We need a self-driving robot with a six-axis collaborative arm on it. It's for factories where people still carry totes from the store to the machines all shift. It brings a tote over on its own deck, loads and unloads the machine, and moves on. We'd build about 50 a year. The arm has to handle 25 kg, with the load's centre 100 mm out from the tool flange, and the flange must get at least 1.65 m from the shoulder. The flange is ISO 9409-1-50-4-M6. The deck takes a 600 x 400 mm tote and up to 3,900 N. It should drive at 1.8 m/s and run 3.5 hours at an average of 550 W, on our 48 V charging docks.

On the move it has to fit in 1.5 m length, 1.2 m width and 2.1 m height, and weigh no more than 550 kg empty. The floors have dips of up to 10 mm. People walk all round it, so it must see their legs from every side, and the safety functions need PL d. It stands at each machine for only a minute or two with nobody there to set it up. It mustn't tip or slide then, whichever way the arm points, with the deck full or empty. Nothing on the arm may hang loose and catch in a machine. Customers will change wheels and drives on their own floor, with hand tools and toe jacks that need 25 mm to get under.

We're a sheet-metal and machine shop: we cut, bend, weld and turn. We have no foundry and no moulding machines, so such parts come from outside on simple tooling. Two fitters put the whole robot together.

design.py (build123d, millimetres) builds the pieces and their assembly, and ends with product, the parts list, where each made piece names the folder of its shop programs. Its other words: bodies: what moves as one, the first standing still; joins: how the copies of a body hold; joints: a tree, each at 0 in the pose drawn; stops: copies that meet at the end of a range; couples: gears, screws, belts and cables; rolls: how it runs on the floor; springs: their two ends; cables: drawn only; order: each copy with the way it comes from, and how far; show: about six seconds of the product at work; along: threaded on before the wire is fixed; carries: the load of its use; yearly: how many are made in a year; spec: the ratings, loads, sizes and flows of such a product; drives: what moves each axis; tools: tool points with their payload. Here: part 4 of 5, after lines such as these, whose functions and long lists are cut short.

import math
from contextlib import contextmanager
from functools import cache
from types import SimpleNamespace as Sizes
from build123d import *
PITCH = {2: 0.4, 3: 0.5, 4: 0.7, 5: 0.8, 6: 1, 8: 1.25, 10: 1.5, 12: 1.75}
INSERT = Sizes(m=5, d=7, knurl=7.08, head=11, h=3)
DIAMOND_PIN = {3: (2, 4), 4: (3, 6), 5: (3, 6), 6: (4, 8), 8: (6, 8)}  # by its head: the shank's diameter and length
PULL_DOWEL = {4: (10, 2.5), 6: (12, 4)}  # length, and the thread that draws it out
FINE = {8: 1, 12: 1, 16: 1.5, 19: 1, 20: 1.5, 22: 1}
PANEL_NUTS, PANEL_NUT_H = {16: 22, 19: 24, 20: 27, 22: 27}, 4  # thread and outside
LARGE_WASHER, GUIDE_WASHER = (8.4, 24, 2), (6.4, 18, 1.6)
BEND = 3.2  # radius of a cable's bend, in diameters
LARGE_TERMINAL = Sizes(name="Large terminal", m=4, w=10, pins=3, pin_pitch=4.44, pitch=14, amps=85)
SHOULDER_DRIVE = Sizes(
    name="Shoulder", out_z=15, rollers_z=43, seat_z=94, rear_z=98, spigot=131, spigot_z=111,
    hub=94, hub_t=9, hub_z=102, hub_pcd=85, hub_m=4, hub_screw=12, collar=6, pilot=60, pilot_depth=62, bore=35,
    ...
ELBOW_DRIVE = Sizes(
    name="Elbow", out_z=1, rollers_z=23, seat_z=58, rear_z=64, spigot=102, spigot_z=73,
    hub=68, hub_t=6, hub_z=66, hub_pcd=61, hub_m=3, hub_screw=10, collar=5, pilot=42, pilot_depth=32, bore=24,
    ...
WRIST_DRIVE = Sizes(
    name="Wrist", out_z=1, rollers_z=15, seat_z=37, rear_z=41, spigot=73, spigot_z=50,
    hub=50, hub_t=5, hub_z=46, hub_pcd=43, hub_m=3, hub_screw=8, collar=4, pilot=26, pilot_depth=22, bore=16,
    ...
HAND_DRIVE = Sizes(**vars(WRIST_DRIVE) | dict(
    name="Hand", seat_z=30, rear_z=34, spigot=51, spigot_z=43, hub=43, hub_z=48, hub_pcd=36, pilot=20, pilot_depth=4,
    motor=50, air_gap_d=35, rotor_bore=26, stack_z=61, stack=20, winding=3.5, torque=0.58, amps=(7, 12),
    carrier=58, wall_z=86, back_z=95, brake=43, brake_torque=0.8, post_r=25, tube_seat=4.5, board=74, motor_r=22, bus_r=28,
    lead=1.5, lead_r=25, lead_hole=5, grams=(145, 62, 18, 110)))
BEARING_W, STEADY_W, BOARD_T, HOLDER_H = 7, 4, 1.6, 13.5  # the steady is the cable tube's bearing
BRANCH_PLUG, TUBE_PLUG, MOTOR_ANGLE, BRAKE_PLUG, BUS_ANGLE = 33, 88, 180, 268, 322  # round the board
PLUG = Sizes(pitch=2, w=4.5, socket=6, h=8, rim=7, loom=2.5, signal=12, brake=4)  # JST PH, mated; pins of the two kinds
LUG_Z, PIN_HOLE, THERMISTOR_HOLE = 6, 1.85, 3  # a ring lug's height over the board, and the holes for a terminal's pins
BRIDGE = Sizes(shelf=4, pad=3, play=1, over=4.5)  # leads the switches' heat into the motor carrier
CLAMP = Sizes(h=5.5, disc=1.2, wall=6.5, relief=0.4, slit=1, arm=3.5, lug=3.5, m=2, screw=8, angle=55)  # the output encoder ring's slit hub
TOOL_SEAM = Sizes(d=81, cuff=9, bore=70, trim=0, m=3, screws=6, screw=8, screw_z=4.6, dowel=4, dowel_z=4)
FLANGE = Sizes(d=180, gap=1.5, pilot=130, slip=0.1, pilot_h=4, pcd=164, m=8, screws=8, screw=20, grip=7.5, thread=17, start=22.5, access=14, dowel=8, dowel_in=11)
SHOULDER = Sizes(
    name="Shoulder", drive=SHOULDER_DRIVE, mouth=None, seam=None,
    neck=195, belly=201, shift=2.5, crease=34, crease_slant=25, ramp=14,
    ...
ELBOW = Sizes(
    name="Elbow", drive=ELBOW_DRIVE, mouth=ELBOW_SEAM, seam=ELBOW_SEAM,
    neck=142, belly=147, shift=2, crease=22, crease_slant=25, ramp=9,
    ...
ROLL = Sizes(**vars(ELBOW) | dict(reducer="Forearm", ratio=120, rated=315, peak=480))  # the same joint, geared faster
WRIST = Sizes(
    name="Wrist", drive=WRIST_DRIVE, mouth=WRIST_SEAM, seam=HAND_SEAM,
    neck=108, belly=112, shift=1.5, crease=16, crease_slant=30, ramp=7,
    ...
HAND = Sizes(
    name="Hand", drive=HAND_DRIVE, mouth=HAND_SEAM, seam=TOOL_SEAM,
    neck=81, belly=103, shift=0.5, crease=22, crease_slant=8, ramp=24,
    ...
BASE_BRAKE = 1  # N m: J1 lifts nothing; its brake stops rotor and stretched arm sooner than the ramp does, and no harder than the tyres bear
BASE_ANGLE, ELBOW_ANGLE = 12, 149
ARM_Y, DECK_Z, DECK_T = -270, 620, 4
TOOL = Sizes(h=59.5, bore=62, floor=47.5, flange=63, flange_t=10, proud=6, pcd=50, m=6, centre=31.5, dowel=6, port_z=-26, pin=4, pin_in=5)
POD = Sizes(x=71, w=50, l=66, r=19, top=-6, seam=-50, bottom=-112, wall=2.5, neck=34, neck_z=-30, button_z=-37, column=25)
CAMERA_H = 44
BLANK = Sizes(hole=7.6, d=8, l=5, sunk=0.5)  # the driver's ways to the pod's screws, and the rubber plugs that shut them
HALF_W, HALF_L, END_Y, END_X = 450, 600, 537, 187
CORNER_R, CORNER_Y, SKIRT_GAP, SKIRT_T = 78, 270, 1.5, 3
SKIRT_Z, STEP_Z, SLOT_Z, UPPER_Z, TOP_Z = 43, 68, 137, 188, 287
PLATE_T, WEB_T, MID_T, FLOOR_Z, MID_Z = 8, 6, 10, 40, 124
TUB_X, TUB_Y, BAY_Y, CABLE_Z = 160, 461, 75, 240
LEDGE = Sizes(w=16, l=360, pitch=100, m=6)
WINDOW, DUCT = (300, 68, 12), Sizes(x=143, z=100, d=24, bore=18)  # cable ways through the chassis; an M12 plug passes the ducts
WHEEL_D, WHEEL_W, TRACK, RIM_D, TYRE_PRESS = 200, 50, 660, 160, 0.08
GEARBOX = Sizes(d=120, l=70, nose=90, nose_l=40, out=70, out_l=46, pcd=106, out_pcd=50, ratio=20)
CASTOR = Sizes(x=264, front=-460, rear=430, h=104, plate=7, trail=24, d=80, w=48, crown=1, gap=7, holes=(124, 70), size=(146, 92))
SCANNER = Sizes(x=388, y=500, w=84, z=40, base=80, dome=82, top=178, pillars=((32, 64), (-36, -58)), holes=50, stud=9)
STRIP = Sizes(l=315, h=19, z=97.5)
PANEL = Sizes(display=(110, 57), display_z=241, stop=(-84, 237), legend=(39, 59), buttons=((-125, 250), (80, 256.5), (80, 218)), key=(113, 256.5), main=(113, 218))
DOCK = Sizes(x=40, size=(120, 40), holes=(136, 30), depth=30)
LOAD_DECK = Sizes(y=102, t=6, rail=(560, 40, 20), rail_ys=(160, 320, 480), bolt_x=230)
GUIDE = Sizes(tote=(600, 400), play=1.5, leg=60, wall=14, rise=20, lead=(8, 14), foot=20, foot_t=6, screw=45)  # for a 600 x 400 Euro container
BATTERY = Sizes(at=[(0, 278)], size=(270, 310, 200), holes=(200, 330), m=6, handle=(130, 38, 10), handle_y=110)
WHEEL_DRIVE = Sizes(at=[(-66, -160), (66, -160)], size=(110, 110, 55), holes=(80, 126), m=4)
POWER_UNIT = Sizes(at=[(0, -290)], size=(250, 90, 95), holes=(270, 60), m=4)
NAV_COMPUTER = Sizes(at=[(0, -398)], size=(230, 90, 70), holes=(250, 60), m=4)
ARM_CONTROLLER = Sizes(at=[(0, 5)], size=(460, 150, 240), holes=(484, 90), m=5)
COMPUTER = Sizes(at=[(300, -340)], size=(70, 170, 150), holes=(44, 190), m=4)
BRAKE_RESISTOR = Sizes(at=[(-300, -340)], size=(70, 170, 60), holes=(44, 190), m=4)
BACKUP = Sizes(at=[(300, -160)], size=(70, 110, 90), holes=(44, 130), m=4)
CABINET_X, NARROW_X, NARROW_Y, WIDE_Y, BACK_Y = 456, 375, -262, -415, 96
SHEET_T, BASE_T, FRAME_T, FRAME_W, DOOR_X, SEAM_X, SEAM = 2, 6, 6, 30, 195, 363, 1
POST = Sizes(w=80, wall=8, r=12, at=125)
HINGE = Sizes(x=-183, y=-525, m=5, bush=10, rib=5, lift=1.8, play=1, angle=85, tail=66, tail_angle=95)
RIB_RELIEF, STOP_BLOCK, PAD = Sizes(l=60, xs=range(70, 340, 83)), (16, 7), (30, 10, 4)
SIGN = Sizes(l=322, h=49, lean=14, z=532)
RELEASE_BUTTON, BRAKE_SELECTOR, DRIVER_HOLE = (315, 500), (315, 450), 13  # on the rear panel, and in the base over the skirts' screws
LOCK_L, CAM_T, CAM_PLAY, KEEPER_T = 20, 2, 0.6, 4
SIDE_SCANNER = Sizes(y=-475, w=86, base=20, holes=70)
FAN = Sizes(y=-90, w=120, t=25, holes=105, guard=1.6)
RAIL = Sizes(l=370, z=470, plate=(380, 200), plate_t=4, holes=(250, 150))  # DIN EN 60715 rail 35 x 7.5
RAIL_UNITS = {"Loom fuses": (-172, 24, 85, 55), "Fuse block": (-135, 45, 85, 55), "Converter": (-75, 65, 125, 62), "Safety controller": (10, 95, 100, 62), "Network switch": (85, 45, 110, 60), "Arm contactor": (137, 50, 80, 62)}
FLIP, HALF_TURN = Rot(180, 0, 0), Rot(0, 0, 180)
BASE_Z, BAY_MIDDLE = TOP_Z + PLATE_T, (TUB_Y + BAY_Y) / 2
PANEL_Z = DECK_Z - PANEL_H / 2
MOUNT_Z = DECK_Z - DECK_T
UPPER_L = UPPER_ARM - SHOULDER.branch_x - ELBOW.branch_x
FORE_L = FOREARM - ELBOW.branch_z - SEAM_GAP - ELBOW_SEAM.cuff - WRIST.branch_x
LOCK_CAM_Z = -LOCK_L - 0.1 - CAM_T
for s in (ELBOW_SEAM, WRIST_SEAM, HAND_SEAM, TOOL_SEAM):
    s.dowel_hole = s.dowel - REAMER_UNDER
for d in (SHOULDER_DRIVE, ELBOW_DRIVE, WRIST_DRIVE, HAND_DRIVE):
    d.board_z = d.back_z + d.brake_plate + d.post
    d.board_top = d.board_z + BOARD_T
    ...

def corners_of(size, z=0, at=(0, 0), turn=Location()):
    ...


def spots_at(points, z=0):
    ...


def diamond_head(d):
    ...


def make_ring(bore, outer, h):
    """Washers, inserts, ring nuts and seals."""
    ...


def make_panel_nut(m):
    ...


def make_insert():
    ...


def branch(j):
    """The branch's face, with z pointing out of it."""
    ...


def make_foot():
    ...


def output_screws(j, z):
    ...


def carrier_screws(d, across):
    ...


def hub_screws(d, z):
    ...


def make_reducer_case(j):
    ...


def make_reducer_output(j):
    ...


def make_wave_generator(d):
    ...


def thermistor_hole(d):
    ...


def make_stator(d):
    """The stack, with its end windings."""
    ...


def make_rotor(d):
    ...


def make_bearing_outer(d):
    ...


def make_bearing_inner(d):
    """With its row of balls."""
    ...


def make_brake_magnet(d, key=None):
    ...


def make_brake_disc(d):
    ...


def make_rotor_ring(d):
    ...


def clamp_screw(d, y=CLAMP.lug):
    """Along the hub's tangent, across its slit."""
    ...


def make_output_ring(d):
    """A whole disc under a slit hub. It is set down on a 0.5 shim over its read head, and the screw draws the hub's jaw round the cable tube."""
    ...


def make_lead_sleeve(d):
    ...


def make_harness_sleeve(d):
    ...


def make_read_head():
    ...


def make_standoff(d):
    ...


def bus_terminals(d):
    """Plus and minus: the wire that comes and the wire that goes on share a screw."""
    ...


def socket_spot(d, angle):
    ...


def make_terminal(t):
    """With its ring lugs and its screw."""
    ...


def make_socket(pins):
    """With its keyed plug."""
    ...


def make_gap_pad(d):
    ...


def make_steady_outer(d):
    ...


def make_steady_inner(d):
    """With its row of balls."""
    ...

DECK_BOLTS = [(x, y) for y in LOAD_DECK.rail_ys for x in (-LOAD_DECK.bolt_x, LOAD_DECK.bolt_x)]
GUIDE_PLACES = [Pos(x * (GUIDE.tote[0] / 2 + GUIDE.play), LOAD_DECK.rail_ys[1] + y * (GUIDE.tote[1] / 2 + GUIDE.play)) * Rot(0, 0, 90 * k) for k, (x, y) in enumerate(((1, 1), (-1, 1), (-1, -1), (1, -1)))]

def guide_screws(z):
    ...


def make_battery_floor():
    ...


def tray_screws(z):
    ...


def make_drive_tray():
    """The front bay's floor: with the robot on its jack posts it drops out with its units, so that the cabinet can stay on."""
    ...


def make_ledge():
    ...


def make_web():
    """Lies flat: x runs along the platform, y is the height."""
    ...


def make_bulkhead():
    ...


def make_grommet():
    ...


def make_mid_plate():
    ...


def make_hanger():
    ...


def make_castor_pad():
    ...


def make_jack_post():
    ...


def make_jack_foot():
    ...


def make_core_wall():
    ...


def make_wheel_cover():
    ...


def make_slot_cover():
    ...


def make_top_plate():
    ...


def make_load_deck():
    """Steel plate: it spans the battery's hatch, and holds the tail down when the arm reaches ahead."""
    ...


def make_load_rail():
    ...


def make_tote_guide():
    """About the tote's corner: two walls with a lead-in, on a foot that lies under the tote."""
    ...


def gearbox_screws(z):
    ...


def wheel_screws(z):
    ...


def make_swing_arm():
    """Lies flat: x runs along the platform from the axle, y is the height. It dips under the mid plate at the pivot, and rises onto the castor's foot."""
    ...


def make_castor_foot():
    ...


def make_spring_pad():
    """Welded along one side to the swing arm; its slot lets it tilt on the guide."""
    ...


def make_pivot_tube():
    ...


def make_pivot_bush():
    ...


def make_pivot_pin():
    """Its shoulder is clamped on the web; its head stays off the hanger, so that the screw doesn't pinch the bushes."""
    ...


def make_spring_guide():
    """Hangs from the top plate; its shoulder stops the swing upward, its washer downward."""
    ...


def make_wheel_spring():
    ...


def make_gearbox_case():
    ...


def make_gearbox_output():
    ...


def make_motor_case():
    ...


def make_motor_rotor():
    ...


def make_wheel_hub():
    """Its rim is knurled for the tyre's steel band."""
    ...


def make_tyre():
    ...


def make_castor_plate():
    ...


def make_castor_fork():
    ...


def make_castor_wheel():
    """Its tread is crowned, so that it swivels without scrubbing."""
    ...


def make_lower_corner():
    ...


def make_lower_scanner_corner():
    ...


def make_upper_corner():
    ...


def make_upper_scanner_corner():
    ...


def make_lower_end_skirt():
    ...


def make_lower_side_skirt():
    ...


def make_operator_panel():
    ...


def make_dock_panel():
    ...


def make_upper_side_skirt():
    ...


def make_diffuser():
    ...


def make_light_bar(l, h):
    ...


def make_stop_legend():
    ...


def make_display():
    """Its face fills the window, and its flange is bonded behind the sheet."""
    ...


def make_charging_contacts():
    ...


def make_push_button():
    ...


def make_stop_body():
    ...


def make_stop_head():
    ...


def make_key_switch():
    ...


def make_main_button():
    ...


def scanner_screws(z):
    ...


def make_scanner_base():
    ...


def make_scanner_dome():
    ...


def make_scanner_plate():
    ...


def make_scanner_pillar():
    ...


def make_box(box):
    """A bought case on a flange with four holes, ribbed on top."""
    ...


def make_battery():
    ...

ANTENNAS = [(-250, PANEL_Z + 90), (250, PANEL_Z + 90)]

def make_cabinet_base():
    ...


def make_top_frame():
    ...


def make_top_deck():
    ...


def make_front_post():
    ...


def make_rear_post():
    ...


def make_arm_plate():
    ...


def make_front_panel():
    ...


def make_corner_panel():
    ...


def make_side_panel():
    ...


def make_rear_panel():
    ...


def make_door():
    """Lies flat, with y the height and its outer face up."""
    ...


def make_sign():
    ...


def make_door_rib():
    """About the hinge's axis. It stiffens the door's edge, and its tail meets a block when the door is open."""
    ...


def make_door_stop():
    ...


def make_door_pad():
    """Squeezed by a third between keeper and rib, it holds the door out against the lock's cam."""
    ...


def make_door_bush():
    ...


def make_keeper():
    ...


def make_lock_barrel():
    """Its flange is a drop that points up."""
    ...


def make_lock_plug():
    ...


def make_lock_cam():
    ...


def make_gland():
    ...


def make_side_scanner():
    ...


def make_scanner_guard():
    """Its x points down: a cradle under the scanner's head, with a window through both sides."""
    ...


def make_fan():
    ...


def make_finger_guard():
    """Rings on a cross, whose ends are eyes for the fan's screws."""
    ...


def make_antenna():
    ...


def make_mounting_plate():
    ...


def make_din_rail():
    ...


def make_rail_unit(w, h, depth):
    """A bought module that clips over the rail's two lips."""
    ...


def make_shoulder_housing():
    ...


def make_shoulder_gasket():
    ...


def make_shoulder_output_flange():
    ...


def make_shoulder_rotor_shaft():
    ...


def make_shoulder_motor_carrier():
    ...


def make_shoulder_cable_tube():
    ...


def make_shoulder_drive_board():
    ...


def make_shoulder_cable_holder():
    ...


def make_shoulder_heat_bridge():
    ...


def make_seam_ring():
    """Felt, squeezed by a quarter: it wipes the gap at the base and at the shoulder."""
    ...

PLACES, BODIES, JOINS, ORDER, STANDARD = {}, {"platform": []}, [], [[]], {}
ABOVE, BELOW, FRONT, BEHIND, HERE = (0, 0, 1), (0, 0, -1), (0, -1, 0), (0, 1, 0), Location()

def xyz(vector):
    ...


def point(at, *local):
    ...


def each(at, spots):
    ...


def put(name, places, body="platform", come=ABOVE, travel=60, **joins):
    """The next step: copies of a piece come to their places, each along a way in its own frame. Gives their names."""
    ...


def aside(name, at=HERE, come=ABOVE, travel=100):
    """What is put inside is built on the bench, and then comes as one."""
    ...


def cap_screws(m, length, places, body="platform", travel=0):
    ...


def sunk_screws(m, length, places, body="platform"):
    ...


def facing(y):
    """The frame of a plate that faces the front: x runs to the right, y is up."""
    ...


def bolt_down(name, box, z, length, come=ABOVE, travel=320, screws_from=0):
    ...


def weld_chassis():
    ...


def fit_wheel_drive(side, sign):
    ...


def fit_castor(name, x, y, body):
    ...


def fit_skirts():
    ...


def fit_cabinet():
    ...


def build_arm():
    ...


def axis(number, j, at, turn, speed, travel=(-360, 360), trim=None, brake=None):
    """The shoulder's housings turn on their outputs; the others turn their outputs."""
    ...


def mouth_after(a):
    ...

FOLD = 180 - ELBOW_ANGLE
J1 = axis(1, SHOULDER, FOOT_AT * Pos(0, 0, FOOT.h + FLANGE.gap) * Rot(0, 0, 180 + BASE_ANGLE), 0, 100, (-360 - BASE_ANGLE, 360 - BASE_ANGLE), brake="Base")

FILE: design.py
J2 = axis(2, SHOULDER, J1.at * branch(SHOULDER) * Pos(0, 0, FLANGE.gap) * HALF_TURN, 0, 100)
UPPER_AT = J2.at * branch(SHOULDER)
J3 = axis(3, ELBOW, UPPER_AT * Pos(0, 0, UPPER_L) * FLIP * branch(ELBOW).inverse(), FOLD, 130, (ELBOW_ANGLE - 166, ELBOW_ANGLE + 166), "Upper arm")
J4 = axis(4, ROLL, mouth_after(J3) * branch(ELBOW).inverse(), 180, 195, trim="Elbow")
FOREARM_AT = mouth_after(J4) * Pos(0, 0, -FORE_L)
J5 = axis(5, WRIST, FOREARM_AT * branch(WRIST).inverse(), ELBOW_ANGLE, 210, (FOLD - 360, FOLD + 360))
J6 = axis(6, HAND, mouth_after(J5) * branch(HAND).inverse(), 180, 225, trim="Hand")
AXES = (J1, J2, J3, J4, J5, J6)
TOOL_AT = mouth_after(J6)
TOOL_FACE = TOOL_AT * Pos(0, 0, -TOOL.h - TOOL.proud)

SIDES, ENDS = (("left", -1), ("right", 1)), (HERE, HALF_TURN)
END_FACES = [turn * Pos(0, -END_Y, 0) for turn in ENDS]
SIDE_FACES = [turn * Rot(0, 0, 90) * Pos(0, -HALF_W, 0) for turn in ENDS]
FAN_FACES, SCANNER_FACES = ([Pos(sign * x, y, PANEL_Z) * Rot(0, 0, 90 - 90 * sign) * Rot(0, 90, 0) for _, sign in SIDES] for x, y in ((NARROW_X, FAN.y), (CABINET_X, SIDE_SCANNER.y)))
BOARD_AT = facing(ARM_Y - POST.at - POST.w / 2) * Pos(0, RAIL.z)
RAIL_AT = BOARD_AT * Pos(0, 0, RAIL.plate_t)
DOOR_AT = facing(SHEET_T - END_Y)
DOOR_PIVOTS = [Pos(HINGE.x, HINGE.y, BASE_Z + BASE_T), Pos(HINGE.x, HINGE.y, MOUNT_Z - FRAME_T) * FLIP]

# ---- The order of assembly

weld_chassis()
put("Grommet", [turn * facing(WEB_T - TUB_Y) * Pos(x, DUCT.z) for turn in ENDS for x in (-DUCT.x, DUCT.x)], travel=15)
for side, sign in SIDES:
    fit_wheel_drive(side, sign)
    fit_castor(f"rear {side} castor", sign * CASTOR.x, CASTOR.rear, f"{side} swing")
    fit_castor(f"front {side} castor", sign * CASTOR.x, CASTOR.front, "platform")
fit_skirts()
fit_cabinet()
with aside("tray", come=BELOW, travel=130):
    put("Drive tray", Pos(0, 0, FLOOR_Z))
    for name, box in (("Wheel servo drive", WHEEL_DRIVE), ("Power unit", POWER_UNIT), ("Navigation computer", NAV_COMPUTER)):
        bolt_down(name, box, FLOOR_Z + WEB_T, 8)
sunk_screws(LEDGE.m, 12, tray_screws(FLOOR_Z))
bolt_down("Battery", BATTERY, FLOOR_Z + WEB_T, 10, screws_from=TOP_Z)
put("Load deck", Pos(0, 0, BASE_Z), travel=30)
put("Load rail", spots_at([(0, y) for y in LOAD_DECK.rail_ys], BASE_Z + LOAD_DECK.t))
sunk_screws(8, 35, spots_at(DECK_BOLTS, BASE_Z + LOAD_DECK.t + LOAD_DECK.rail[2]))
put("Tote guide", each(Pos(0, 0, BASE_Z + LOAD_DECK.t), GUIDE_PLACES))
put("Guide washer", guide_screws(BASE_Z + LOAD_DECK.t + GUIDE.foot_t))
cap_screws(6, 20, guide_screws(BASE_Z + LOAD_DECK.t + GUIDE.foot_t + GUIDE_WASHER[2]))
build_arm()


def copies_of(name, piece):
    return [at * piece for at in PLACES[name]]


# ---------------------------------------------------------------- wiring

PLUS, MINUS, LOOM = range(3)  # the harness's cores
LOOM_BOW = HOLDER_H + 4.5  # over a board
FUSES_X = RAIL_UNITS["Loom fuses"][0]
EDGE_ANGLES, LANE_ANGLES = (335, 346, 9), (262, 22, 142)  # where each goes over a board's edge, and where it lies in a tube


def cable(d, corners, finish="black rubber"):
    """A cable along straight runs between corners (body, point), bent at a little over three diameters."""
    bodies, spots = [body for body, _ in corners], [Vector(spot) for _, spot in corners]
    runs = [(b - a).normalized() for a, b in zip(spots, spots[1:])]
    through = [(bodies[0], spots[0], runs[0])]
    for body, spot, come, go in zip(bodies[1:], spots[1:], runs, runs[1:]):
        reach = BEND * d * math.tan(math.radians(come.get_angle(go)) / 2)
        through += [(body, spot - come * reach, come), (body, spot + go * reach, go)]
    through.append((bodies[-1], spots[-1], runs[-1]))
    kept = [p for p, before in zip(through, [None, *through]) if not before or (p[1] - before[1]).length > 0.3]
    return {"d": d, "finish": finish, "through": [[body, [round(c, 2) for c in spot], xyz(run)] for body, spot, run in kept]}


def on(body, at, *spots):
    return [(body, point(at, *spot)) for spot in spots]


def laid(d, *spots, finish="black rubber"):
    return cable(d, on("platform", HERE, *spots), finish)


def pair(d, *spots):
    """Plus and minus side by side, on square runs."""
    wires = []
    for sign, colour in ((1, "red"), (-1, "black")):
        shift = Vector(1, 1, 1) * sign * 0.42 * d
        moved = [Vector(spot) + shift for spot in spots]
        for end, inner in ((0, 1), (-1, -2)):
            run = (Vector(spots[end]) - Vector(spots[inner])).normalized()
            moved[end] -= run * shift.dot(run)
        wires.append(laid(d, *map(tuple, moved), finish=f"{colour} rubber"))
    return wires


def polar(r, angle, z):
    return xyz((Rot(0, 0, angle) * Pos(r, 0, z)).position)


def wire_ends(d, core):
    """Where a core of the harness starts on the board: plus and minus on their terminals' lugs, the loom in its plugs."""
    if core == LOOM:
        return [(socket_spot(d, angle) * Pos(0, 0, PLUG.h)).position for angle in (BRANCH_PLUG, TUBE_PLUG)]
    return [(bus_terminals(d)[core] * Pos(0, 0, LUG_Z)).position] * 2


def by_branch(a, core, thick, toward):
    """From the board, over its edge and down beside the motor, to where it leaves by the branch in line with a point."""
    d, start = a.j.drive, wire_ends(a.j.drive, core)[0]
    side, top = d.board / 2 + 2 * d.wire, start.Z + (BEND * thick if core == LOOM else 0)
    _, y, z = point(a.at.inverse(), *toward)
    rise = [(start.X, start.Y, top)] if core == LOOM else []
    return on(a.case, a.at, start, *rise, polar(side, EDGE_ANGLES[core], top), (max(side, a.j.sleeve / 2 + 1.5 * d.wire), y, z))


def by_tube(a, core, thick):
    """From the board, in a bow over the cable holder, and out through the tube."""
    d, start, r = a.j.drive, wire_ends(a.j.drive, core)[1], BEND * thick
    lane = Vector(polar(0.35 * (d.wire + thick), LANE_ANGLES[core], 0))
    if core == LOOM:
        bow = [(start.X, start.Y, d.board_top + LOOM_BOW), (lane.X, lane.Y, d.board_top + LOOM_BOW)]
    else:
        centre, run = d.board_top + HOLDER_H + 3.5 + 0.6 * thick - r, math.hypot(start.X - lane.X, start.Y - lane.Y) - r
        slope = math.atan2(centre - start.Z, run) + math.asin(r / math.hypot(centre - start.Z, run))
        bow = [(lane.X, lane.Y, centre + r * math.tan(math.pi / 4 + slope / 2))]
    return on(a.case, a.at, start, *bow) + on(a.output, a.at, (lane.X, lane.Y, d.out_z))


def joint_leads(a):
    """Three phases through the carrier's sleeve and the heat bridge's arch, and the pairs of the brake and the thermistor."""
    d, leads = a.j.drive, []
    winding, out, lugs = d.stack_z + d.stack + d.winding - 0.5, d.bridge_x[1] + 1.6 * d.lead + 1, d.board_top + LUG_Z
    out = max(out, d.board / 2 + 2 * d.lead)
    for k, colour in ((-1, "brown"), (0, "black"), (1, "grey")):
        r, y, _ = (Pos(d.lead_r, 0) * Rot(0, 0, 120 * k) * Pos(0.6 * d.lead, 0)).position
        aside, low = k * d.terminal.pitch, d.back_z + 1 + 1.2 * d.lead
        spots = (r, y, winding), (r, y, low), (out, 1.3 * y, min(low + out - r, lugs - 5.2 * d.lead)), (out, aside, lugs), (d.motor_r, aside, lugs)
        leads.append(cable(d.lead, on(a.case, a.at * Rot(0, 0, MOTOR_ANGLE), *spots), f"{colour} rubber"))
    out, plug, top, coil = d.board / 2 + 3, d.board / 2 - PLUG.rim, d.board_top + PLUG.h, d.back_z + d.brake_plate + 8
    x, y, _ = (Rot(0, 0, -BRAKE_PLUG) * thermistor_hole(d)).position
    for thick, pin, start, colour in ((1.5, -3, [(d.brake / 2, -3, coil)], "red"), (1.5, -1, [(d.brake / 2, -1, coil)], "blue"), (1.2, 2, [(x, y, winding), (x, y, coil)], "white")):
        spots = *start, (out, pin, coil), (out, pin, top + BEND * thick), (plug, pin, top + BEND * thick), (plug, pin, top)
        leads.append(cable(thick, on(a.case, a.at * Rot(0, 0, BRAKE_PLUG), *spots), f"{colour} rubber"))
    return leads


def harness(core, finish):
    """One core's lengths from the arm controller to J6. Each is made up on the bench: lugs and flat plugs pass the tubes."""
    large, middle, small = (PLUG.loom if core == LOOM else d.wire for d in (SHOULDER_DRIVE, ELBOW_DRIVE, WRIST_DRIVE))
    foot, across_arm = by_tube(J1, core, large), point(UPPER_AT, *polar(middle, LANE_ANGLES[core], 0))
    x, y, _ = foot[-1][1]
    to_fuses = [(x, y, 410), (-215, y, 410), (-215, -452, 410), (FUSES_X, -452, 410), (FUSES_X, -452, 427.5)]
    lengths = [(large, foot + on("platform", HERE, *(to_fuses if core == LOOM else [(x, y, 480 + 12 * core), (x, -70, 480 + 12 * core)]))),
               (middle, by_branch(J2, core, middle, across_arm) + by_branch(J3, core, middle, across_arm)[::-1])]
    for thick, inner, outer in ((large, J2, J1), (middle, J3, J4), (small, J4, J5), (small, J5, J6)):
        tube = by_tube(inner, core, thick)
        lengths.append((thick, tube + by_branch(outer, core, thick, tube[-1][1])[::-1]))
    return [cable(thick, corners, finish) for thick, corners in lengths]


def arm_cables():
    camera, socket, loom = POD.bottom + POD.wall + CAMERA_H, TOOL_SEAM.d / 2 - 13, by_tube(J6, LOOM, PLUG.loom)
    x, y, _ = point(TOOL_AT.inverse(), *loom[-1][1])
    cables = [
        *harness(PLUS, "red rubber"), *harness(MINUS, "black rubber"), *harness(LOOM, "grey rubber"),
        cable(PLUG.loom, loom + on(J6.child, TOOL_AT, (x, y, POD.neck_z), (POD.x, 0, POD.neck_z), (POD.x, 0, camera)), "grey rubber"),
        cable(1.5, on(J6.child, TOOL_AT, (POD.x, -8, camera), (POD.x, -8, POD.button_z + 3), (POD.x, 4 - POD.l / 2, POD.button_z + 3))),
        cable(1.5, on(J6.child, TOOL_AT, (POD.x, 5, camera), (POD.x, 5, POD.top - 4)))]
    for angle, pin, run in (
            (-90, -6, [(3.5, 0, TOOL.port_z), (socket, 0, TOOL.port_z)]),  # teach button
            (-135, 6, [(3.5, 0, TOOL.port_z), (socket, 0, TOOL.port_z)]),  # tool socket
            (0, 3, [(3.5, 0, POD.neck_z - 2.2), (POD.x - 6, 0, POD.neck_z - 2.2), (POD.x - 6, 0, camera)])):  # the camera's 0 V
        plug, lane = socket_spot(HAND_DRIVE, TUBE_PLUG) * Pos(0, pin, PLUG.h), point(J6.at.inverse() * TOOL_AT, *polar(3.5, angle, 0))
        top = HAND_DRIVE.board_top + LOOM_BOW
        lead = on(J6.case, J6.at, plug.position, (plug.position.X, plug.position.Y, top), (*lane[:2], top))
        cables.append(cable(1.5, lead + on(J6.child, TOOL_AT * Rot(0, 0, angle), *run)))
    return cables + [lead for a in AXES for lead in joint_leads(a)]

def platform_cables():
    """Every unit on the tray is plugged from above. What comes from the rear runs along the webs, clear of the battery's way out."""
    power, nav, drive, wall, low = 141, 116, 101, DUCT.x, DUCT.z  # tops of the units, and the lanes along the webs
    cables = [
        *pair(10, (0, 123, 230), (0, -290, 230), (0, -290, power)),
        *[laid(9, (-114, 520, z), (-wall, 520, z), (-wall, y + 65, z), (-95, y, z), (-95, y, power), finish=f"{colour} rubber") for z, y, colour in ((232, -295, "red"), (243, -310, "black"))],
        laid(5, (-30, -320, power), (-30, -320, 175), (-30, -368, 175), (-30, -368, nav)),
        laid(5, (-346, -518, low), (-wall, -518, low), (-wall, -385, low), (-wall, -385, 160), (-105, -385, 160), (-105, -385, nav)),
        laid(5, (346, 518, low), (wall, 518, low), (wall, 440, low), (wall, 440, 230), (wall, -385, 230), (105, -385, 230), (105, -385, nav)),
        laid(4, (wall, -526, low), (wall, -402, low), (wall, -402, 160), (105, -402, 160), (105, -402, nav)),
        laid(4, (-wall, 526, low), (-wall, 440, low), (-wall, 440, 220), (-wall, -368, 220), (-105, -368, 220), (-105, -368, nav)),
        laid(4, (84, 493, 237), (84, 478, 237), (wall, 478, 242), (wall, -368, 242), (90, -368, 242), (90, -368, nav)),
        laid(4, (-84, -493, 237), (-84, -435, 237), (-84, -435, nav)),
        laid(5, (20, -521, PANEL.display_z), (20, -435, PANEL.display_z), (20, -435, nav)),
        laid(4, (113, -492, 218), (113, -320, 218), (113, -320, power))]
    for (x, z), back, y in (*zip(PANEL.buttons, (-507,) * 3, (-420, -400, -435)), (PANEL.key, -492, -420)):
        cables.append(laid(3, (x, back, z), (x, y, z), (max(min(x, 104), -104), y, nav)))
    for side, sign in SIDES:
        x = sign * WHEEL_DRIVE.at[1][0]
        cables += [
            *pair(7, (sign * 95, -262, power), (sign * 95, -262, 172), (sign * 95, -185, 172), (sign * 95, -185, drive)),
            laid(4, (x, -360, nav), (x, -360, 175), (x, -205, 175), (x, -205, drive)),
            cable(10, on("platform", HERE, (x, -115, drive), (x, -115, CABLE_Z)) + on(f"{side} swing", HERE, (x, 0, CABLE_Z), (x, 0, 150)), "orange rubber")]
    return cables


BUTTON_Y, SELECTOR_Y = (BACK_Y + SHEET_T - back for back in (30, 45))  # their terminals, behind the rear panel


def cabinet_cables():
    cables = [
        *pair(9, (40, -300, 141), (40, -300, 335), (40, -465, 335), (-135, -465, 335), (-135, -465, 427.5)),
        *pair(3, (-128, -455, 512.5), (-128, -455, 555), (-90, -455, 555), (-90, -455, 532.5)),
        *pair(9, (-142, -470, 512.5), (-142, -470, 585), (137, -470, 585), (137, -470, 510)),
        *pair(9, (145, -460, 430), (145, -460, 345), (215, -460, 345), (215, -70, 345)),
        *pair(3, (-150, -450, 512.5), (-150, -450, 550), (-205, -450, 550), (-205, -450, 490), (-205, -70, 490)),  # the arm controller's logic feed
        laid(PLUG.loom, (-222, -70, 530), (-222, -462, 530), (FUSES_X, -462, 530), (FUSES_X, -462, 512.5), finish="grey rubber"),  # the loom, to its fuses
        *pair(3, (300, -130, 391), (300, -130, 420), (300, -20, 420), (230, -20, 420)),  # from the back-up battery
        laid(6, (20, -452, 420), (20, -452, 355), (20, -70, 355), finish="yellow rubber"),  # stop request and both safe lines
        laid(5, (32, -452, 420), (32, -452, 355), (32, -70, 355), finish="yellow rubber"),  # the safe fieldbus: both encoders of every joint
        *[laid(4, (x, y, z), (x, 25, z), (230, 25, z)) for (x, z), y in ((RELEASE_BUTTON, BUTTON_Y), (BRAKE_SELECTOR, SELECTOR_Y))],
        laid(4, (-60, -455, 532.5), (-60, -455, 555), (-20, -455, 555), (-20, -455, 520)),
        laid(4, (40, -455, 520), (40, -455, 560), (125, -455, 560), (125, -455, 510)),
        laid(4, (-60, -480, 532.5), (-60, -480, 560), (85, -480, 560), (85, -480, 525)),
        laid(4, (-75, -485, 407.5), (-75, -485, 365), (285, -485, 365), (285, -425, 365)),
        laid(5, (95, -468, 415), (95, -468, 385), (310, -468, 385), (310, -425, 385), finish="green rubber"),
        laid(5, (72, -455, 415), (72, -455, 355), (72, -70, 355), finish="green rubber"),
        laid(5, (0, -452, 420), (0, -452, 355), (0, -360, 355), (0, -360, 116)),
        laid(6, (-230, 0, 400), (-300, 0, 400), (-300, -270, 400), (-300, -270, 361)),
        cable(3, on("platform", HERE, (-95, -475, 407.5), (-95, -475, 385), (-215, -475, 385), (-215, -475, SIGN.z)) + on("door", HERE, (-160, -500, SIGN.z), (-160, -527, SIGN.z)))]
    for (_, sign), (x, z) in zip(SIDES, ANTENNAS):
        cables += [
            laid(4, (10 + sign * 20, -478, 420), (10 + sign * 20, -478, 398), (sign * 380, -478, 398), (sign * 380, -478, PANEL_Z), (sign * CABINET_X, -478, PANEL_Z)),
            laid(3, (sign * 230, -40, 533), (sign * 360, -40, 533), (sign * 360, -40, PANEL_Z + FAN.w / 2)),
            laid(3, (x, BACK_Y - 10, z), (x, -225 + sign * 10, z), (300, -225 + sign * 10, z), (300, -270 + sign * 8, z), (300, -270 + sign * 8, 451))]
    return cables


def rescue_cables():
    """The wheel brakes' rescue pair runs from the arm controller through the button and the selector to the drives; the yellow cables watch it."""
    (x, high), (_, low), drive = RELEASE_BUTTON, BRAKE_SELECTOR, FLOOR_Z + WEB_T + WHEEL_DRIVE.size[2]
    pairs = [[(230, 40, high + 5), (x, 40, high + 5), (x, BUTTON_Y, high + 5)], [(x, BUTTON_Y, high - 5), (x, 38, high - 5), (x, 38, low + 6), (x, SELECTOR_Y, low + 6)]]
    for _, sign in SIDES:
        lane, y, z = x + 3 * sign, -84 - 3 * sign, 325 - 3 * sign
        pairs.append([(lane, SELECTOR_Y, low - 6), (lane, 10, low - 6), (lane, 10, z), (lane, y, z), (sign * 40, y, z), (sign * 40, -200, z), (sign * 40, -200, drive)])
    watch = [[(x + 6, back, z), (x + 6, down, z), (x + 6, down, lane), (x + 6, y, lane), (to, y, lane), (to, -452, lane), (to, -452, 420)]
             for back, z, down, lane, y, to in ((BUTTON_Y, high, -12, 366, -90, 52), (SELECTOR_Y, low, -5, 360, -96, 45))]
    return [laid(4, *spots, finish=f"{colour} rubber") for colour, runs in (("blue", pairs), ("yellow", watch)) for spots in runs]


# ---------------------------------------------------------------- parts list

STEEL, C45, ALU, SHEET_ALU, CAST = "mild steel S235", "steel C45", "aluminium 6061-T6", "aluminium 5052-H32", "aluminium A356"
ARM_GREY, PALE, SKIRT_GREY, DECK_GREY = "#7b7e7d paint", "#aeb6b7 paint", "#a4acae paint", "#9b9e9f paint"
DARK, BLACK, CAP_GREY, BAND_GREY = "#4a4d4c paint", "#0a0a0b paint", "#424442 plastic", "#353736 rubber"


def made(material, finish, *names):
    return {name: {"folder": name.lower().replace(" ", "_"), "material": material, "finish": finish} for name in names}


def bought(what, material, finish, grams, *threads):
    return {"bought": what, "material": material, "finish": finish, "grams": grams, **({"threads": [t for group in threads for t in group]} if threads else {})}


def thread(m, spots, depth, male=False, pitch=None):
    """Threads that run down each spot's z."""
    return [{"male": male, "d": m, "pitch": pitch or PITCH[m], "from": point(s, 0, 0, 0), "to": point(s, 0, 0, -depth)} for s in spots]


def stem(m, length):
    return thread(m, [HERE], length, True, FINE[m])


def joint_pieces(j):
    d, (case, output, generator) = j.drive, j.grams
    reducer = f"built-in strain wave reducer, high-torque gear set size {j.size}, {j.ratio}:1, hollow, flange {j.flange}, with seals and crossed roller bearing for {j.tilt} N m"
    return {
        **made(CAST, ARM_GREY, f"{j.name} housing"),
        **made("PA12", CAP_GREY, f"{j.name} cap"),
        **made("foam", "black rubber", f"{j.name} gasket"),
        **made(C45, "blackened steel", f"{j.name} output flange"),
        f"{j.reducer} reducer case": bought(reducer, "steel", "steel", case, thread(d.carrier_m, carrier_screws(d, d.spigot), d.carrier_screw)),
        f"{j.reducer} reducer output": bought(reducer, "alloy steel 42CrMo4", "steel", output, thread(j.out_m, output_screws(j, d.out_z), j.out_screw - j.floor + 2)),
        f"{j.reducer} wave generator": bought(reducer, "bearing steel 100Cr6", "steel", generator, thread(d.hub_m, hub_screws(d, d.hub_z), d.hub_t))}


def brake_pieces(name, d, torque, finish="zinc steel"):
    holding, grams = f"spring-applied holding brake 24 V, {torque} N m, bore {d.brake_bore} with two flats", d.grams[3]
    return {f"{name} brake magnet": bought(holding, "steel", finish, 0.8 * grams), f"{name} brake disc": bought(holding, "steel", "steel", 0.2 * grams)}


def drive_pieces(d):
    stator, rotor, bearing, _ = d.grams
    motor = f"frameless servo motor {d.motor} x {d.stack}, 48 V, {d.torque} N m at {d.amps[0]} A, with thermistor"
    steady = f"sealed thin-section ball bearing {d.tube} x {d.steady} x {STEADY_W}"
    balls = f"sealed thin-section ball bearing {d.journal} x {d.bearing} x {BEARING_W}"
    return {
        **made(C45, "blackened steel", f"{d.name} rotor shaft"),
        **made(ALU, "aluminium", f"{d.name} motor carrier", f"{d.name} heat bridge"),
        **made("stainless steel 304", "stainless steel", f"{d.name} cable tube"),
        **made("FR4", "green plastic", f"{d.name} drive board"),
        **made("PA12", "black plastic", f"{d.name} cable holder"),
        f"{d.name} stator": bought(motor, "steel", "copper", stator),
        f"{d.name} rotor": bought(motor, "steel", "blackened steel", rotor),
        f"{d.name} bearing outer ring": bought(balls, "steel", "steel", bearing / 2),
        f"{d.name} bearing inner ring": bought(balls, "steel", "steel", bearing / 2),
        f"{d.name} steady outer ring": bought(steady, "steel", "steel", d.tube / 8),
        f"{d.name} steady inner ring": bought(steady, "steel", "steel", d.tube / 8),
        f"{d.name} gap pad": bought(f"soft thermal gap pad 6 W/mK, {BRIDGE.pad} thick", "silicone", "#8d93a8 rubber", d.board / 20),
        d.terminal.name: bought(f"soldered screw terminal M{d.terminal.m}, {d.terminal.amps} A, with screw and ring lugs", "brass", "chrome", d.terminal.w / 2),
        **brake_pieces(d.name, d, d.brake_torque),
        f"{d.name} rotor encoder ring": bought(f"magnetic encoder ring, bore {d.brake_bore}, 17 bit", "steel", "blackened steel", d.journal / 2),
        f"{d.name} output encoder ring": bought(f"magnetic encoder ring on a clamping hub, bore {d.tube} H7, 20 bit", "steel", "blackened steel", d.journal * 0.8,
                                                thread(CLAMP.m, [clamp_screw(d, -CLAMP.slit / 2)], CLAMP.screw - CLAMP.lug + 2)),
        f"{d.name} lead sleeve": bought(f"flanged cable sleeve for a {d.lead_hole} mm hole", "rubber", "black rubber", 0.3),
        f"{d.name} harness sleeve": bought(f"flanged cable sleeve for a {d.tube - 2 * d.tube_wall:g} mm hole", "rubber", "black rubber", 1),
        f"{d.name} standoff": bought(f"hexagon standoff M{d.post_m} x {d.post}, male and female", "steel", "zinc steel", d.post / 4,
                                     thread(d.post_m, [HERE], d.stud, True), thread(d.post_m, [Pos(0, 0, d.post)], 10))}


def pieces():
    gearmotor = f"servo motor 48 V 1050 W, 2.4 N m, 4200 rpm, with encoder, 24 V brake of 4 N m and planetary wheel gearbox {GEARBOX.ratio}:1"
    castor = f"twin-wheel swivel castor {CASTOR.d}, {CASTOR.h} high, crowned treads, 400 kg"
    scanner, stop, lock = "safety laser scanner 24 V 8 W, 270 degrees", "emergency stop button 22 mm, two break contacts, 24 V", f"quarter-turn cam lock 19 x {LOCK_L} with detents"
    listed = {
        **made(STEEL, DARK, "Drive tray", "Ledge", "Battery floor", "Web", "Bulkhead", "Mid plate", "Hanger", "Core wall", "Slot cover", "Wheel cover", "Castor pad", "Jack post", "Jack foot", "Swing arm", "Spring pad", "Castor foot", "Pivot tube"),
        **made(C45, "zinc steel", "Spring guide", "Pivot pin", "Wheel hub"),
        **made("spring steel", "zinc steel", "Wheel spring"),
        **made("ABS", SKIRT_GREY, "Lower corner", "Lower scanner corner", "Upper corner", "Upper scanner corner"),
        **made(SHEET_ALU, SKIRT_GREY, "Lower end skirt", "Lower side skirt", "Upper side skirt", "Operator panel", "Dock panel"),
        **made(SHEET_ALU, DECK_GREY, "Top deck"),
        **made(STEEL, DECK_GREY, "Load deck"),
        **made(SHEET_ALU, BLACK, "Scanner plate"),
        **made(ALU, "aluminium", "Load rail"),
        **made("acrylic", "#7eebff plastic", "Diffuser"),
        **made("acrylic", "#7fa8f5 plastic", "Sign"),
        **made(STEEL, BLACK, "Top plate", "Cabinet base", "Front post", "Rear post", "Arm plate", "Keeper", "Top frame", "Front panel", "Corner panel", "Side panel", "Rear panel", "Door", "Door rib", "Door stop"),
        **made("brass C360", "brass", "Door bush"),
        **made(STEEL, "zinc steel", "Mounting plate"),
        **made("PA12", "black plastic", "Scanner guard", "Tote guide"),
        **made(CAST, ARM_GREY, "Upper arm", "Forearm"),
        **made(ALU, PALE, "Foot", "Tool module"),
        **made("stainless steel 304", "stainless steel", "Tool flange"),
        **made("PA12", PALE, "Camera head", "Camera body"),
        **made("PA12", CAP_GREY, "Shoulder sleeve"),
        **made("felt", BAND_GREY, "Seam ring"),
        **made("rubber NBR", BAND_GREY, "Elbow band", "Wrist band", "Hand band", "Tool band", "Lead band"),
        **made(ALU, "polished aluminium", "Elbow trim ring", "Hand trim ring"),
        **made(ALU, ARM_GREY, "Upper arm trim ring"),
        **{f"Pull dowel {d}": bought(f"dowel pin {d} m6 x {length} with a pulling thread", "steel", "steel", round(d * d * length / 190, 1)) for d, (length, _) in PULL_DOWEL.items()},
        **{f"Diamond pin {d}": bought(f"hardened diamond locating pin {d}, shank {shank} m6 x {length}, head f7 x {diamond_head(d):g}", "steel", "steel", round(d ** 3 / 110, 1))
           for d, (shank, length) in DIAMOND_PIN.items()},
        "Signal socket": bought(f"JST PH header and plug, {PLUG.signal} pins, 2 A", "plastic", "white plastic", 1),
        "Brake socket": bought(f"JST PH header and plug, {PLUG.brake} pins, 2 A", "plastic", "white plastic", 0.5),
        "Pivot bush": bought("flanged sintered bronze bush 20 x 26 x 20", "bronze", "bronze", 35),
        "Grommet": bought(f"rubber grommet {DUCT.bore} x {DUCT.d} for {WEB_T} mm plate", "rubber", "black rubber", 3),
        "Insert": bought("flanged knurled press-in insert M5", "brass", "brass", 2, thread(INSERT.m, [Pos(0, 0, INSERT.h)], INSERT.h + SKIRT_T - 0.2)),
        "Large washer": bought("large washer ISO 7093 M8", "steel", "zinc steel", 6),
        "Guide washer": bought("large washer ISO 7093 M6", "steel", "zinc steel", 3),
        "Gearbox case": bought(gearmotor, "steel", "blackened steel", 4200, thread(6, gearbox_screws(0), 13)),
        "Gearbox output": bought(gearmotor, "steel", "steel", 1900, thread(8, wheel_screws(GEARBOX.out_l), 16)),
        "Wheel motor case": bought(gearmotor, "aluminium", "black paint", 3100),
        "Wheel motor rotor": bought(gearmotor, "steel", "steel", 1000),
        "Tyre": bought(f"press-on polyurethane tyre {WHEEL_D} x {WHEEL_W} on a steel band", "polyurethane", "#2b2b2c plastic", 1300),
        "Castor plate": bought(castor, "steel", "blackened steel", 1000),
        "Castor fork": bought(castor, "steel", "blackened steel", 700),
        "Castor wheel": bought(castor, "polyurethane", "#2b2b2c plastic", 550),
        "Battery": bought("lithium iron phosphate battery 48 V 52 Ah, 100 A, with 125 A fuse, protection board, thermistor, plug and two handles", "steel", "#2f4a6b paint", 35000),
        "Wheel servo drive": bought("servo drive 48 V, 30 A, 80 A peak, with safe torque off, brake output and a 24 V brake release input", "aluminium", "black paint", 700),
        "Power unit": bought("power unit 48 V: self-resetting branch breakers, main and charge contactors, two safety contactors, 24 V 10 A converter", "steel", "grey paint", 3200),
        "Navigation computer": bought("navigation computer with safety module, 24 V 45 W", "aluminium", "black paint", 1800),
        "Arm controller": bought("arm controller 48 V, 80 A, 120 A peak, with soft start, separate logic feed, safe stop inputs, fieldbus master and fused 24 V outputs", "steel", "grey paint", 12000),
        "Back-up battery": bought("back-up battery 48 V 1.2 Ah, with charger, fuse, protection board and thermistor", "plastic", "grey plastic", 900),
        "Brake selector": bought("selector switch 22 mm, eight positions, three poles, 48 V 2 A", "plastic", "black plastic", 50, stem(22, 16)),
        "Cell computer": bought("fanless computer with radio, 24 V 40 W", "aluminium", "black paint", 1900),
        "Brake resistor": bought("brake resistor 2 ohm 200 W, with thermal switch", "aluminium", "aluminium", 1100),
        "DIN rail": bought(f"mounting rail EN 60715 35 x 7.5, {RAIL.l} long", "steel", "zinc steel", 110),
        "Fuse block": bought("fuse block 48 V, 80 A and twice 10 A", "plastic", "grey plastic", 250),
        "Loom fuses": bought("four fuse terminals 60 V: 1 A, 1 A, 2.5 A and 2.5 A", "plastic", "grey plastic", 60),
        "Converter": bought("DC converter 48 V to 24 V 10 A", "aluminium", "aluminium", 650),
        "Safety controller": bought("safety controller 24 V 6 W, PL d, with delayed relay outputs for 48 V 6 A, and safely limited speed and acceleration of six axes over a safe fieldbus", "plastic", "yellow plastic", 420),
        "Network switch": bought("network switch 24 V 5 W", "aluminium", "grey paint", 300),
        "Arm contactor": bought("twin safety contactor 48 V 100 A, 24 V coils", "plastic", "grey plastic", 520),
        "Scanner base": bought(scanner, "aluminium", "black paint", 500, thread(5, scanner_screws(SCANNER.z), 10)),
        "Scanner dome": bought(scanner, "plastic", "black plastic", 170),
        "Scanner pillar": bought(f"hexagon pillar 13 x {MID_Z - SCANNER.z}, M8 stud and M5 hole", "steel", "blackened steel", 100,
                                 thread(8, [Pos(0, 0, MID_Z + SCANNER.stud)], SCANNER.stud, True), thread(5, [Pos(0, 0, SCANNER.z) * FLIP], 12)),
        "Side scanner": bought("laser scanner 24 V 3 W", "plastic", "black plastic", 260),
        "Light bar": bought("LED bar 24 V 5 W", "aluminium", "aluminium", 110),
        "Sign light": bought("LED panel 24 V 6 W", "aluminium", "aluminium", 220),
        "Display": bought("panel display 24 V 3 W", "glass", "black plastic", 150),
        "Charging contacts": bought("charging contact block 48 V 80 A, dead until docked", "plastic", "black plastic", 350, thread(4, corners_of(DOCK.holes, -SHEET_T), 10)),
        "Push button": bought("stainless push button 19 mm, momentary, two changeover contacts, 24 V 5 A", "stainless steel", "stainless steel", 22, stem(19, 16)),
        "Key switch": bought("mode selector switch 22 mm, 24 V", "plastic", "black plastic", 45, stem(22, 16)),
        "Main switch": bought("main key switch 22 mm, 48 V 2 A", "plastic", "black plastic", 50, stem(22, 16)),
        "Stop legend": bought("yellow legend plate for a 22 mm stop button", "plastic", "#d9cb4a plastic", 3),
        "Stop button body": bought(stop, "plastic", "black plastic", 45, stem(22, 16)),
        "Stop button head": bought(stop, "plastic", "#cf3a36 plastic", 15),
        "Fan": bought("fan 120 x 25, 24 V 4 W", "plastic", "black plastic", 150),
        "Finger guard": bought("wire finger guard 120", "steel", "chrome", 35),
        "Door pad": bought(f"self-adhesive foam pad {PAD[0]} x {PAD[1]} x {PAD[2]}", "foam", "black rubber", 1),
        "Antenna": bought("dome antenna 2.4 and 5 GHz, M16", "plastic", "black plastic", 45, stem(16, 12)),
        "Cable gland": bought("cable gland M20 with blanking plug", "plastic", "black plastic", 14, stem(20, 11)),
        "Lock barrel": bought(lock, "zinc", "black paint", 35, stem(19, LOCK_L)),
        "Lock plug": bought(lock, "zinc", "black paint", 20, thread(4, [Pos(0, 0, LOCK_CAM_Z + 0.2) * FLIP], 9.8)),
        "Lock cam": bought("straight cam 35 mm with a square drive", "steel", "zinc steel", 9),
        "Encoder read head": bought("magnetic encoder read head 3.3 V", "plastic", "black plastic", 0.3),
        "Camera": bought("camera module, 5 megapixels, with ring light, 24 V 4 W", "aluminium", "black plastic", 90),
        "Blanking plug": bought(f"rubber blanking plug {BLANK.d} x {BLANK.l}", "rubber NBR", "#aeb6b7 rubber", 0.3),
        "Camera button": bought("lit push button 14 mm, 24 V", "plastic", "#2c2e2e plastic", 4),
        "Teach button": bought("stainless push button M12, 24 V", "stainless steel", "stainless steel", 9, stem(12, 14)),
        "Tool socket": bought("M8 socket, 8 pins, 24 V 2 A, with cap", "brass", "chrome", 6, stem(8, 13))}
    for m in PANEL_NUTS:
        listed[f"Panel nut M{m}"] = bought(f"panel nut M{m} x {FINE[m]}", "brass", "chrome", 5, thread(m, [Pos(0, 0, PANEL_NUT_H)], PANEL_NUT_H, pitch=FINE[m]))
    for j in (SHOULDER, ELBOW, ROLL, WRIST, HAND):
        listed |= joint_pieces(j) | drive_pieces(j.drive)
    return listed | brake_pieces("Base", SHOULDER_DRIVE, BASE_BRAKE, "red paint") | STANDARD


if __name__ == "__main__":
    assembly = Compound(children=[
        *copies_of("Battery floor", make_battery_floor()),  # Battery floor
        *copies_of("Web", make_web()),  # Web
        *copies_of("Ledge", make_ledge()),  # Ledge
        *copies_of("Bulkhead", make_bulkhead()),  # Bulkhead
        *copies_of("Mid plate", make_mid_plate()),  # Mid plate
        *copies_of("Hanger", make_hanger()),  # Hanger
        *copies_of("Core wall", make_core_wall()),  # Core wall
        *copies_of("Slot cover", make_slot_cover()),  # Slot cover
        *copies_of("Castor pad", make_castor_pad()),  # Castor pad
        *copies_of("Jack post", make_jack_post()),  # Jack post
        *copies_of("Jack foot", make_jack_foot()),  # Jack foot
        *copies_of("Top plate", make_top_plate()),  # Top plate
        *copies_of("Grommet", make_grommet()),  # Grommet
        *copies_of("Spring guide", make_spring_guide()),  # Spring guide
        *copies_of("Wheel spring", make_wheel_spring()),  # Wheel spring
        *copies_of("Swing arm", make_swing_arm()),  # Swing arm
        *copies_of("Spring pad", make_spring_pad()),  # Spring pad
        *copies_of("Castor foot", make_castor_foot()),  # Castor foot
        *copies_of("Pivot tube", make_pivot_tube()),  # Pivot tube
        *copies_of("Pivot bush", make_pivot_bush()),  # Pivot bush
        *copies_of("Gearbox case", make_gearbox_case()),  # Gearbox case
        *copies_of("Gearbox output", make_gearbox_output()),  # Gearbox output
        *copies_of("Wheel motor case", make_motor_case()),  # Wheel motor case
        *copies_of("Wheel motor rotor", make_motor_rotor()),  # Wheel motor rotor
        *copies_of("Wheel hub", make_wheel_hub()),  # Wheel hub
        *copies_of("Tyre", make_tyre()),  # Tyre
        *copies_of("Pivot pin", make_pivot_pin()),  # Pivot pin
        *copies_of("Large washer", make_ring(*LARGE_WASHER)),  # Large washer
        *copies_of("Castor plate", make_castor_plate()),  # Castor plate
        *copies_of("Castor fork", make_castor_fork()),  # Castor fork
        *copies_of("Castor wheel", make_castor_wheel()),  # Castor wheel
        *copies_of("Wheel cover", make_wheel_cover()),  # Wheel cover
        *copies_of("Lower corner", make_lower_corner()),  # Lower corner
        *copies_of("Lower scanner corner", make_lower_scanner_corner()),  # Lower scanner corner
        *copies_of("Lower end skirt", make_lower_end_skirt()),  # Lower end skirt
        *copies_of("Light bar", make_light_bar(STRIP.l + 15, STRIP.h + 11)),  # Light bar
        *copies_of("Diffuser", make_diffuser()),  # Diffuser
        *copies_of("Lower side skirt", make_lower_side_skirt()),  # Lower side skirt
        *copies_of("Scanner pillar", make_scanner_pillar()),  # Scanner pillar
        *copies_of("Scanner base", make_scanner_base()),  # Scanner base
        *copies_of("Scanner dome", make_scanner_dome()),  # Scanner dome
        *copies_of("Scanner plate", make_scanner_plate()),  # Scanner plate
        *copies_of("Upper corner", make_upper_corner()),  # Upper corner
        *copies_of("Insert", make_insert()),  # Insert
        *copies_of("Upper scanner corner", make_upper_scanner_corner()),  # Upper scanner corner
        *copies_of("Operator panel", make_operator_panel()),  # Operator panel
        *copies_of("Display", make_display()),  # Display
        *copies_of("Push button", make_push_button()),  # Push button
        *copies_of("Panel nut M19", make_panel_nut(19)),  # Panel nut M19
        *copies_of("Key switch", make_key_switch()),  # Key switch
        *copies_of("Panel nut M22", make_panel_nut(22)),  # Panel nut M22
        *copies_of("Main switch", make_main_button()),  # Main switch
        *copies_of("Stop legend", make_stop_legend()),  # Stop legend
        *copies_of("Stop button body", make_stop_body()),  # Stop button body
        *copies_of("Stop button head", make_stop_head()),  # Stop button head
        *copies_of("Dock panel", make_dock_panel()),  # Dock panel
        *copies_of("Charging contacts", make_charging_contacts()),  # Charging contacts
        *copies_of("Upper side skirt", make_upper_side_skirt()),  # Upper side skirt
        *copies_of("Cabinet base", make_cabinet_base()),  # Cabinet base
        *copies_of("Front post", make_front_post()),  # Front post
        *copies_of("Rear post", make_rear_post()),  # Rear post
        *copies_of("Arm plate", make_arm_plate()),  # Arm plate
        *copies_of("Keeper", make_keeper()),  # Keeper
        *copies_of("Door stop", make_door_stop()),  # Door stop
        *copies_of("Front panel", make_front_panel()),  # Front panel
        *copies_of("Corner panel", make_corner_panel()),  # Corner panel
        *copies_of("Side panel", make_side_panel()),  # Side panel
        *copies_of("Top frame", make_top_frame()),  # Top frame
        *copies_of("Door pad", make_door_pad()),  # Door pad
        *copies_of("Foot", make_foot()),  # Foot
        *copies_of("Arm controller", make_box(ARM_CONTROLLER)),  # Arm controller
        *copies_of("Cell computer", make_box(COMPUTER)),  # Cell computer
        *copies_of("Brake resistor", make_box(BRAKE_RESISTOR)),  # Brake resistor
        *copies_of("Back-up battery", make_box(BACKUP)),  # Back-up battery
        *copies_of("Mounting plate", make_mounting_plate()),  # Mounting plate
        *copies_of("DIN rail", make_din_rail()),  # DIN rail
        *copies_of("Loom fuses", make_rail_unit(*RAIL_UNITS["Loom fuses"][1:])),  # Loom fuses
        *copies_of("Fuse block", make_rail_unit(*RAIL_UNITS["Fuse block"][1:])),  # Fuse block
        *copies_of("Converter", make_rail_unit(*RAIL_UNITS["Converter"][1:])),  # Converter
        *copies_of("Safety controller", make_rail_unit(*RAIL_UNITS["Safety controller"][1:])),  # Safety controller
        *copies_of("Network switch", make_rail_unit(*RAIL_UNITS["Network switch"][1:])),  # Network switch
        *copies_of("Arm contactor", make_rail_unit(*RAIL_UNITS["Arm contactor"][1:])),  # Arm contactor
        *copies_of("Fan", make_fan()),  # Fan
        *copies_of("Finger guard", make_finger_guard()),  # Finger guard
        *copies_of("Side scanner", make_side_scanner()),  # Side scanner
        *copies_of("Scanner guard", make_scanner_guard()),  # Scanner guard
        *copies_of("Door", make_door()),  # Door
        *copies_of("Door rib", make_door_rib()),  # Door rib
        *copies_of("Door bush", make_door_bush()),  # Door bush
        *copies_of("Sign light", make_light_bar(SIGN.l + 10, SIGN.h + 13)),  # Sign light
        *copies_of("Sign", make_sign()),  # Sign
        *copies_of("Lock barrel", make_lock_barrel()),  # Lock barrel
        *copies_of("Lock plug", make_lock_plug()),  # Lock plug
        *copies_of("Lock cam", make_lock_cam()),  # Lock cam
        *copies_of("Top deck", make_top_deck()),  # Top deck
        *copies_of("Cable gland", make_gland()),  # Cable gland
        *copies_of("Panel nut M20", make_panel_nut(20)),  # Panel nut M20
        *copies_of("Rear panel", make_rear_panel()),  # Rear panel
        *copies_of("Antenna", make_antenna()),  # Antenna
        *copies_of("Panel nut M16", make_panel_nut(16)),  # Panel nut M16
        *copies_of("Brake selector", make_key_switch()),  # Brake selector
        *copies_of("Drive tray", make_drive_tray()),  # Drive tray
        *copies_of("Wheel servo drive", make_box(WHEEL_DRIVE)),  # Wheel servo drive
        *copies_of("Power unit", make_box(POWER_UNIT)),  # Power unit
        *copies_of("Navigation computer", make_box(NAV_COMPUTER)),  # Navigation computer
        *copies_of("Battery", make_battery()),  # Battery
        *copies_of("Load deck", make_load_deck()),  # Load deck
        *copies_of("Load rail", make_load_rail()),  # Load rail
        *copies_of("Tote guide", make_tote_guide()),  # Tote guide
        *copies_of("Guide washer", make_ring(*GUIDE_WASHER)),  # Guide washer
        *copies_of("Seam ring", make_seam_ring()),  # Seam ring
        *copies_of("Shoulder housing", make_shoulder_housing()),  # Shoulder housing
        *copies_of("Shoulder reducer case", make_reducer_case(SHOULDER)),  # Shoulder reducer case
        *copies_of("Shoulder reducer output", make_reducer_output(SHOULDER)),  # Shoulder reducer output

        *copies_of("Shoulder wave generator", make_wave_generator(SHOULDER_DRIVE)),  # Shoulder wave generator
        *copies_of("Shoulder rotor shaft", make_shoulder_rotor_shaft()),  # Shoulder rotor shaft
        *copies_of("Shoulder rotor", make_rotor(SHOULDER_DRIVE)),  # Shoulder rotor
        *copies_of("Shoulder motor carrier", make_shoulder_motor_carrier()),  # Shoulder motor carrier
        *copies_of("Shoulder stator", make_stator(SHOULDER_DRIVE)),  # Shoulder stator
        *copies_of("Shoulder lead sleeve", make_lead_sleeve(SHOULDER_DRIVE)),  # Shoulder lead sleeve
        *copies_of("Shoulder bearing outer ring", make_bearing_outer(SHOULDER_DRIVE)),  # Shoulder bearing outer ring
        *copies_of("Shoulder bearing inner ring", make_bearing_inner(SHOULDER_DRIVE)),  # Shoulder bearing inner ring
        *copies_of("Base brake magnet", make_brake_magnet(SHOULDER_DRIVE, "Base")),  # Base brake magnet
        *copies_of("Base brake disc", make_brake_disc(SHOULDER_DRIVE)),  # Base brake disc
        *copies_of("Shoulder brake magnet", make_brake_magnet(SHOULDER_DRIVE, "Shoulder")),  # Shoulder brake magnet
        *copies_of("Shoulder brake disc", make_brake_disc(SHOULDER_DRIVE)),  # Shoulder brake disc
        *copies_of("Shoulder rotor encoder ring", make_rotor_ring(SHOULDER_DRIVE)),  # Shoulder rotor encoder ring
        *copies_of("Shoulder standoff", make_standoff(SHOULDER_DRIVE)),  # Shoulder standoff
        *copies_of("Shoulder output flange", make_shoulder_output_flange()),  # Shoulder output flange
        *copies_of("Shoulder cable tube", make_shoulder_cable_tube()),  # Shoulder cable tube
        *copies_of("Shoulder harness sleeve", make_harness_sleeve(SHOULDER_DRIVE)),  # Shoulder harness sleeve
        *copies_of("Shoulder heat bridge", make_shoulder_heat_bridge()),  # Shoulder heat bridge
        *copies_of("Shoulder gap pad", make_gap_pad(SHOULDER_DRIVE)),  # Shoulder gap pad
        *copies_of("Shoulder drive board", make_shoulder_drive_board()),  # Shoulder drive board
        *copies_of("Encoder read head", make_read_head()),  # Encoder read head
        *copies_of("Large terminal", make_terminal(LARGE_TERMINAL)),  # Large terminal
        *copies_of("Signal socket", make_socket(PLUG.signal)),  # Signal socket
        *copies_of("Brake socket", make_socket(PLUG.brake)),  # Brake socket
        *copies_of("Shoulder output encoder ring", make_output_ring(SHOULDER_DRIVE)),  # Shoulder output encoder ring
        *copies_of("Shoulder cable holder", make_shoulder_cable_holder()),  # Shoulder cable holder
        *copies_of("Shoulder steady outer ring", make_steady_outer(SHOULDER_DRIVE)),  # Shoulder steady outer ring
        *copies_of("Shoulder steady inner ring", make_steady_inner(SHOULDER_DRIVE)),  # Shoulder steady inner ring
        *copies_of("Shoulder gasket", make_shoulder_gasket()),  # Shoulder gasket
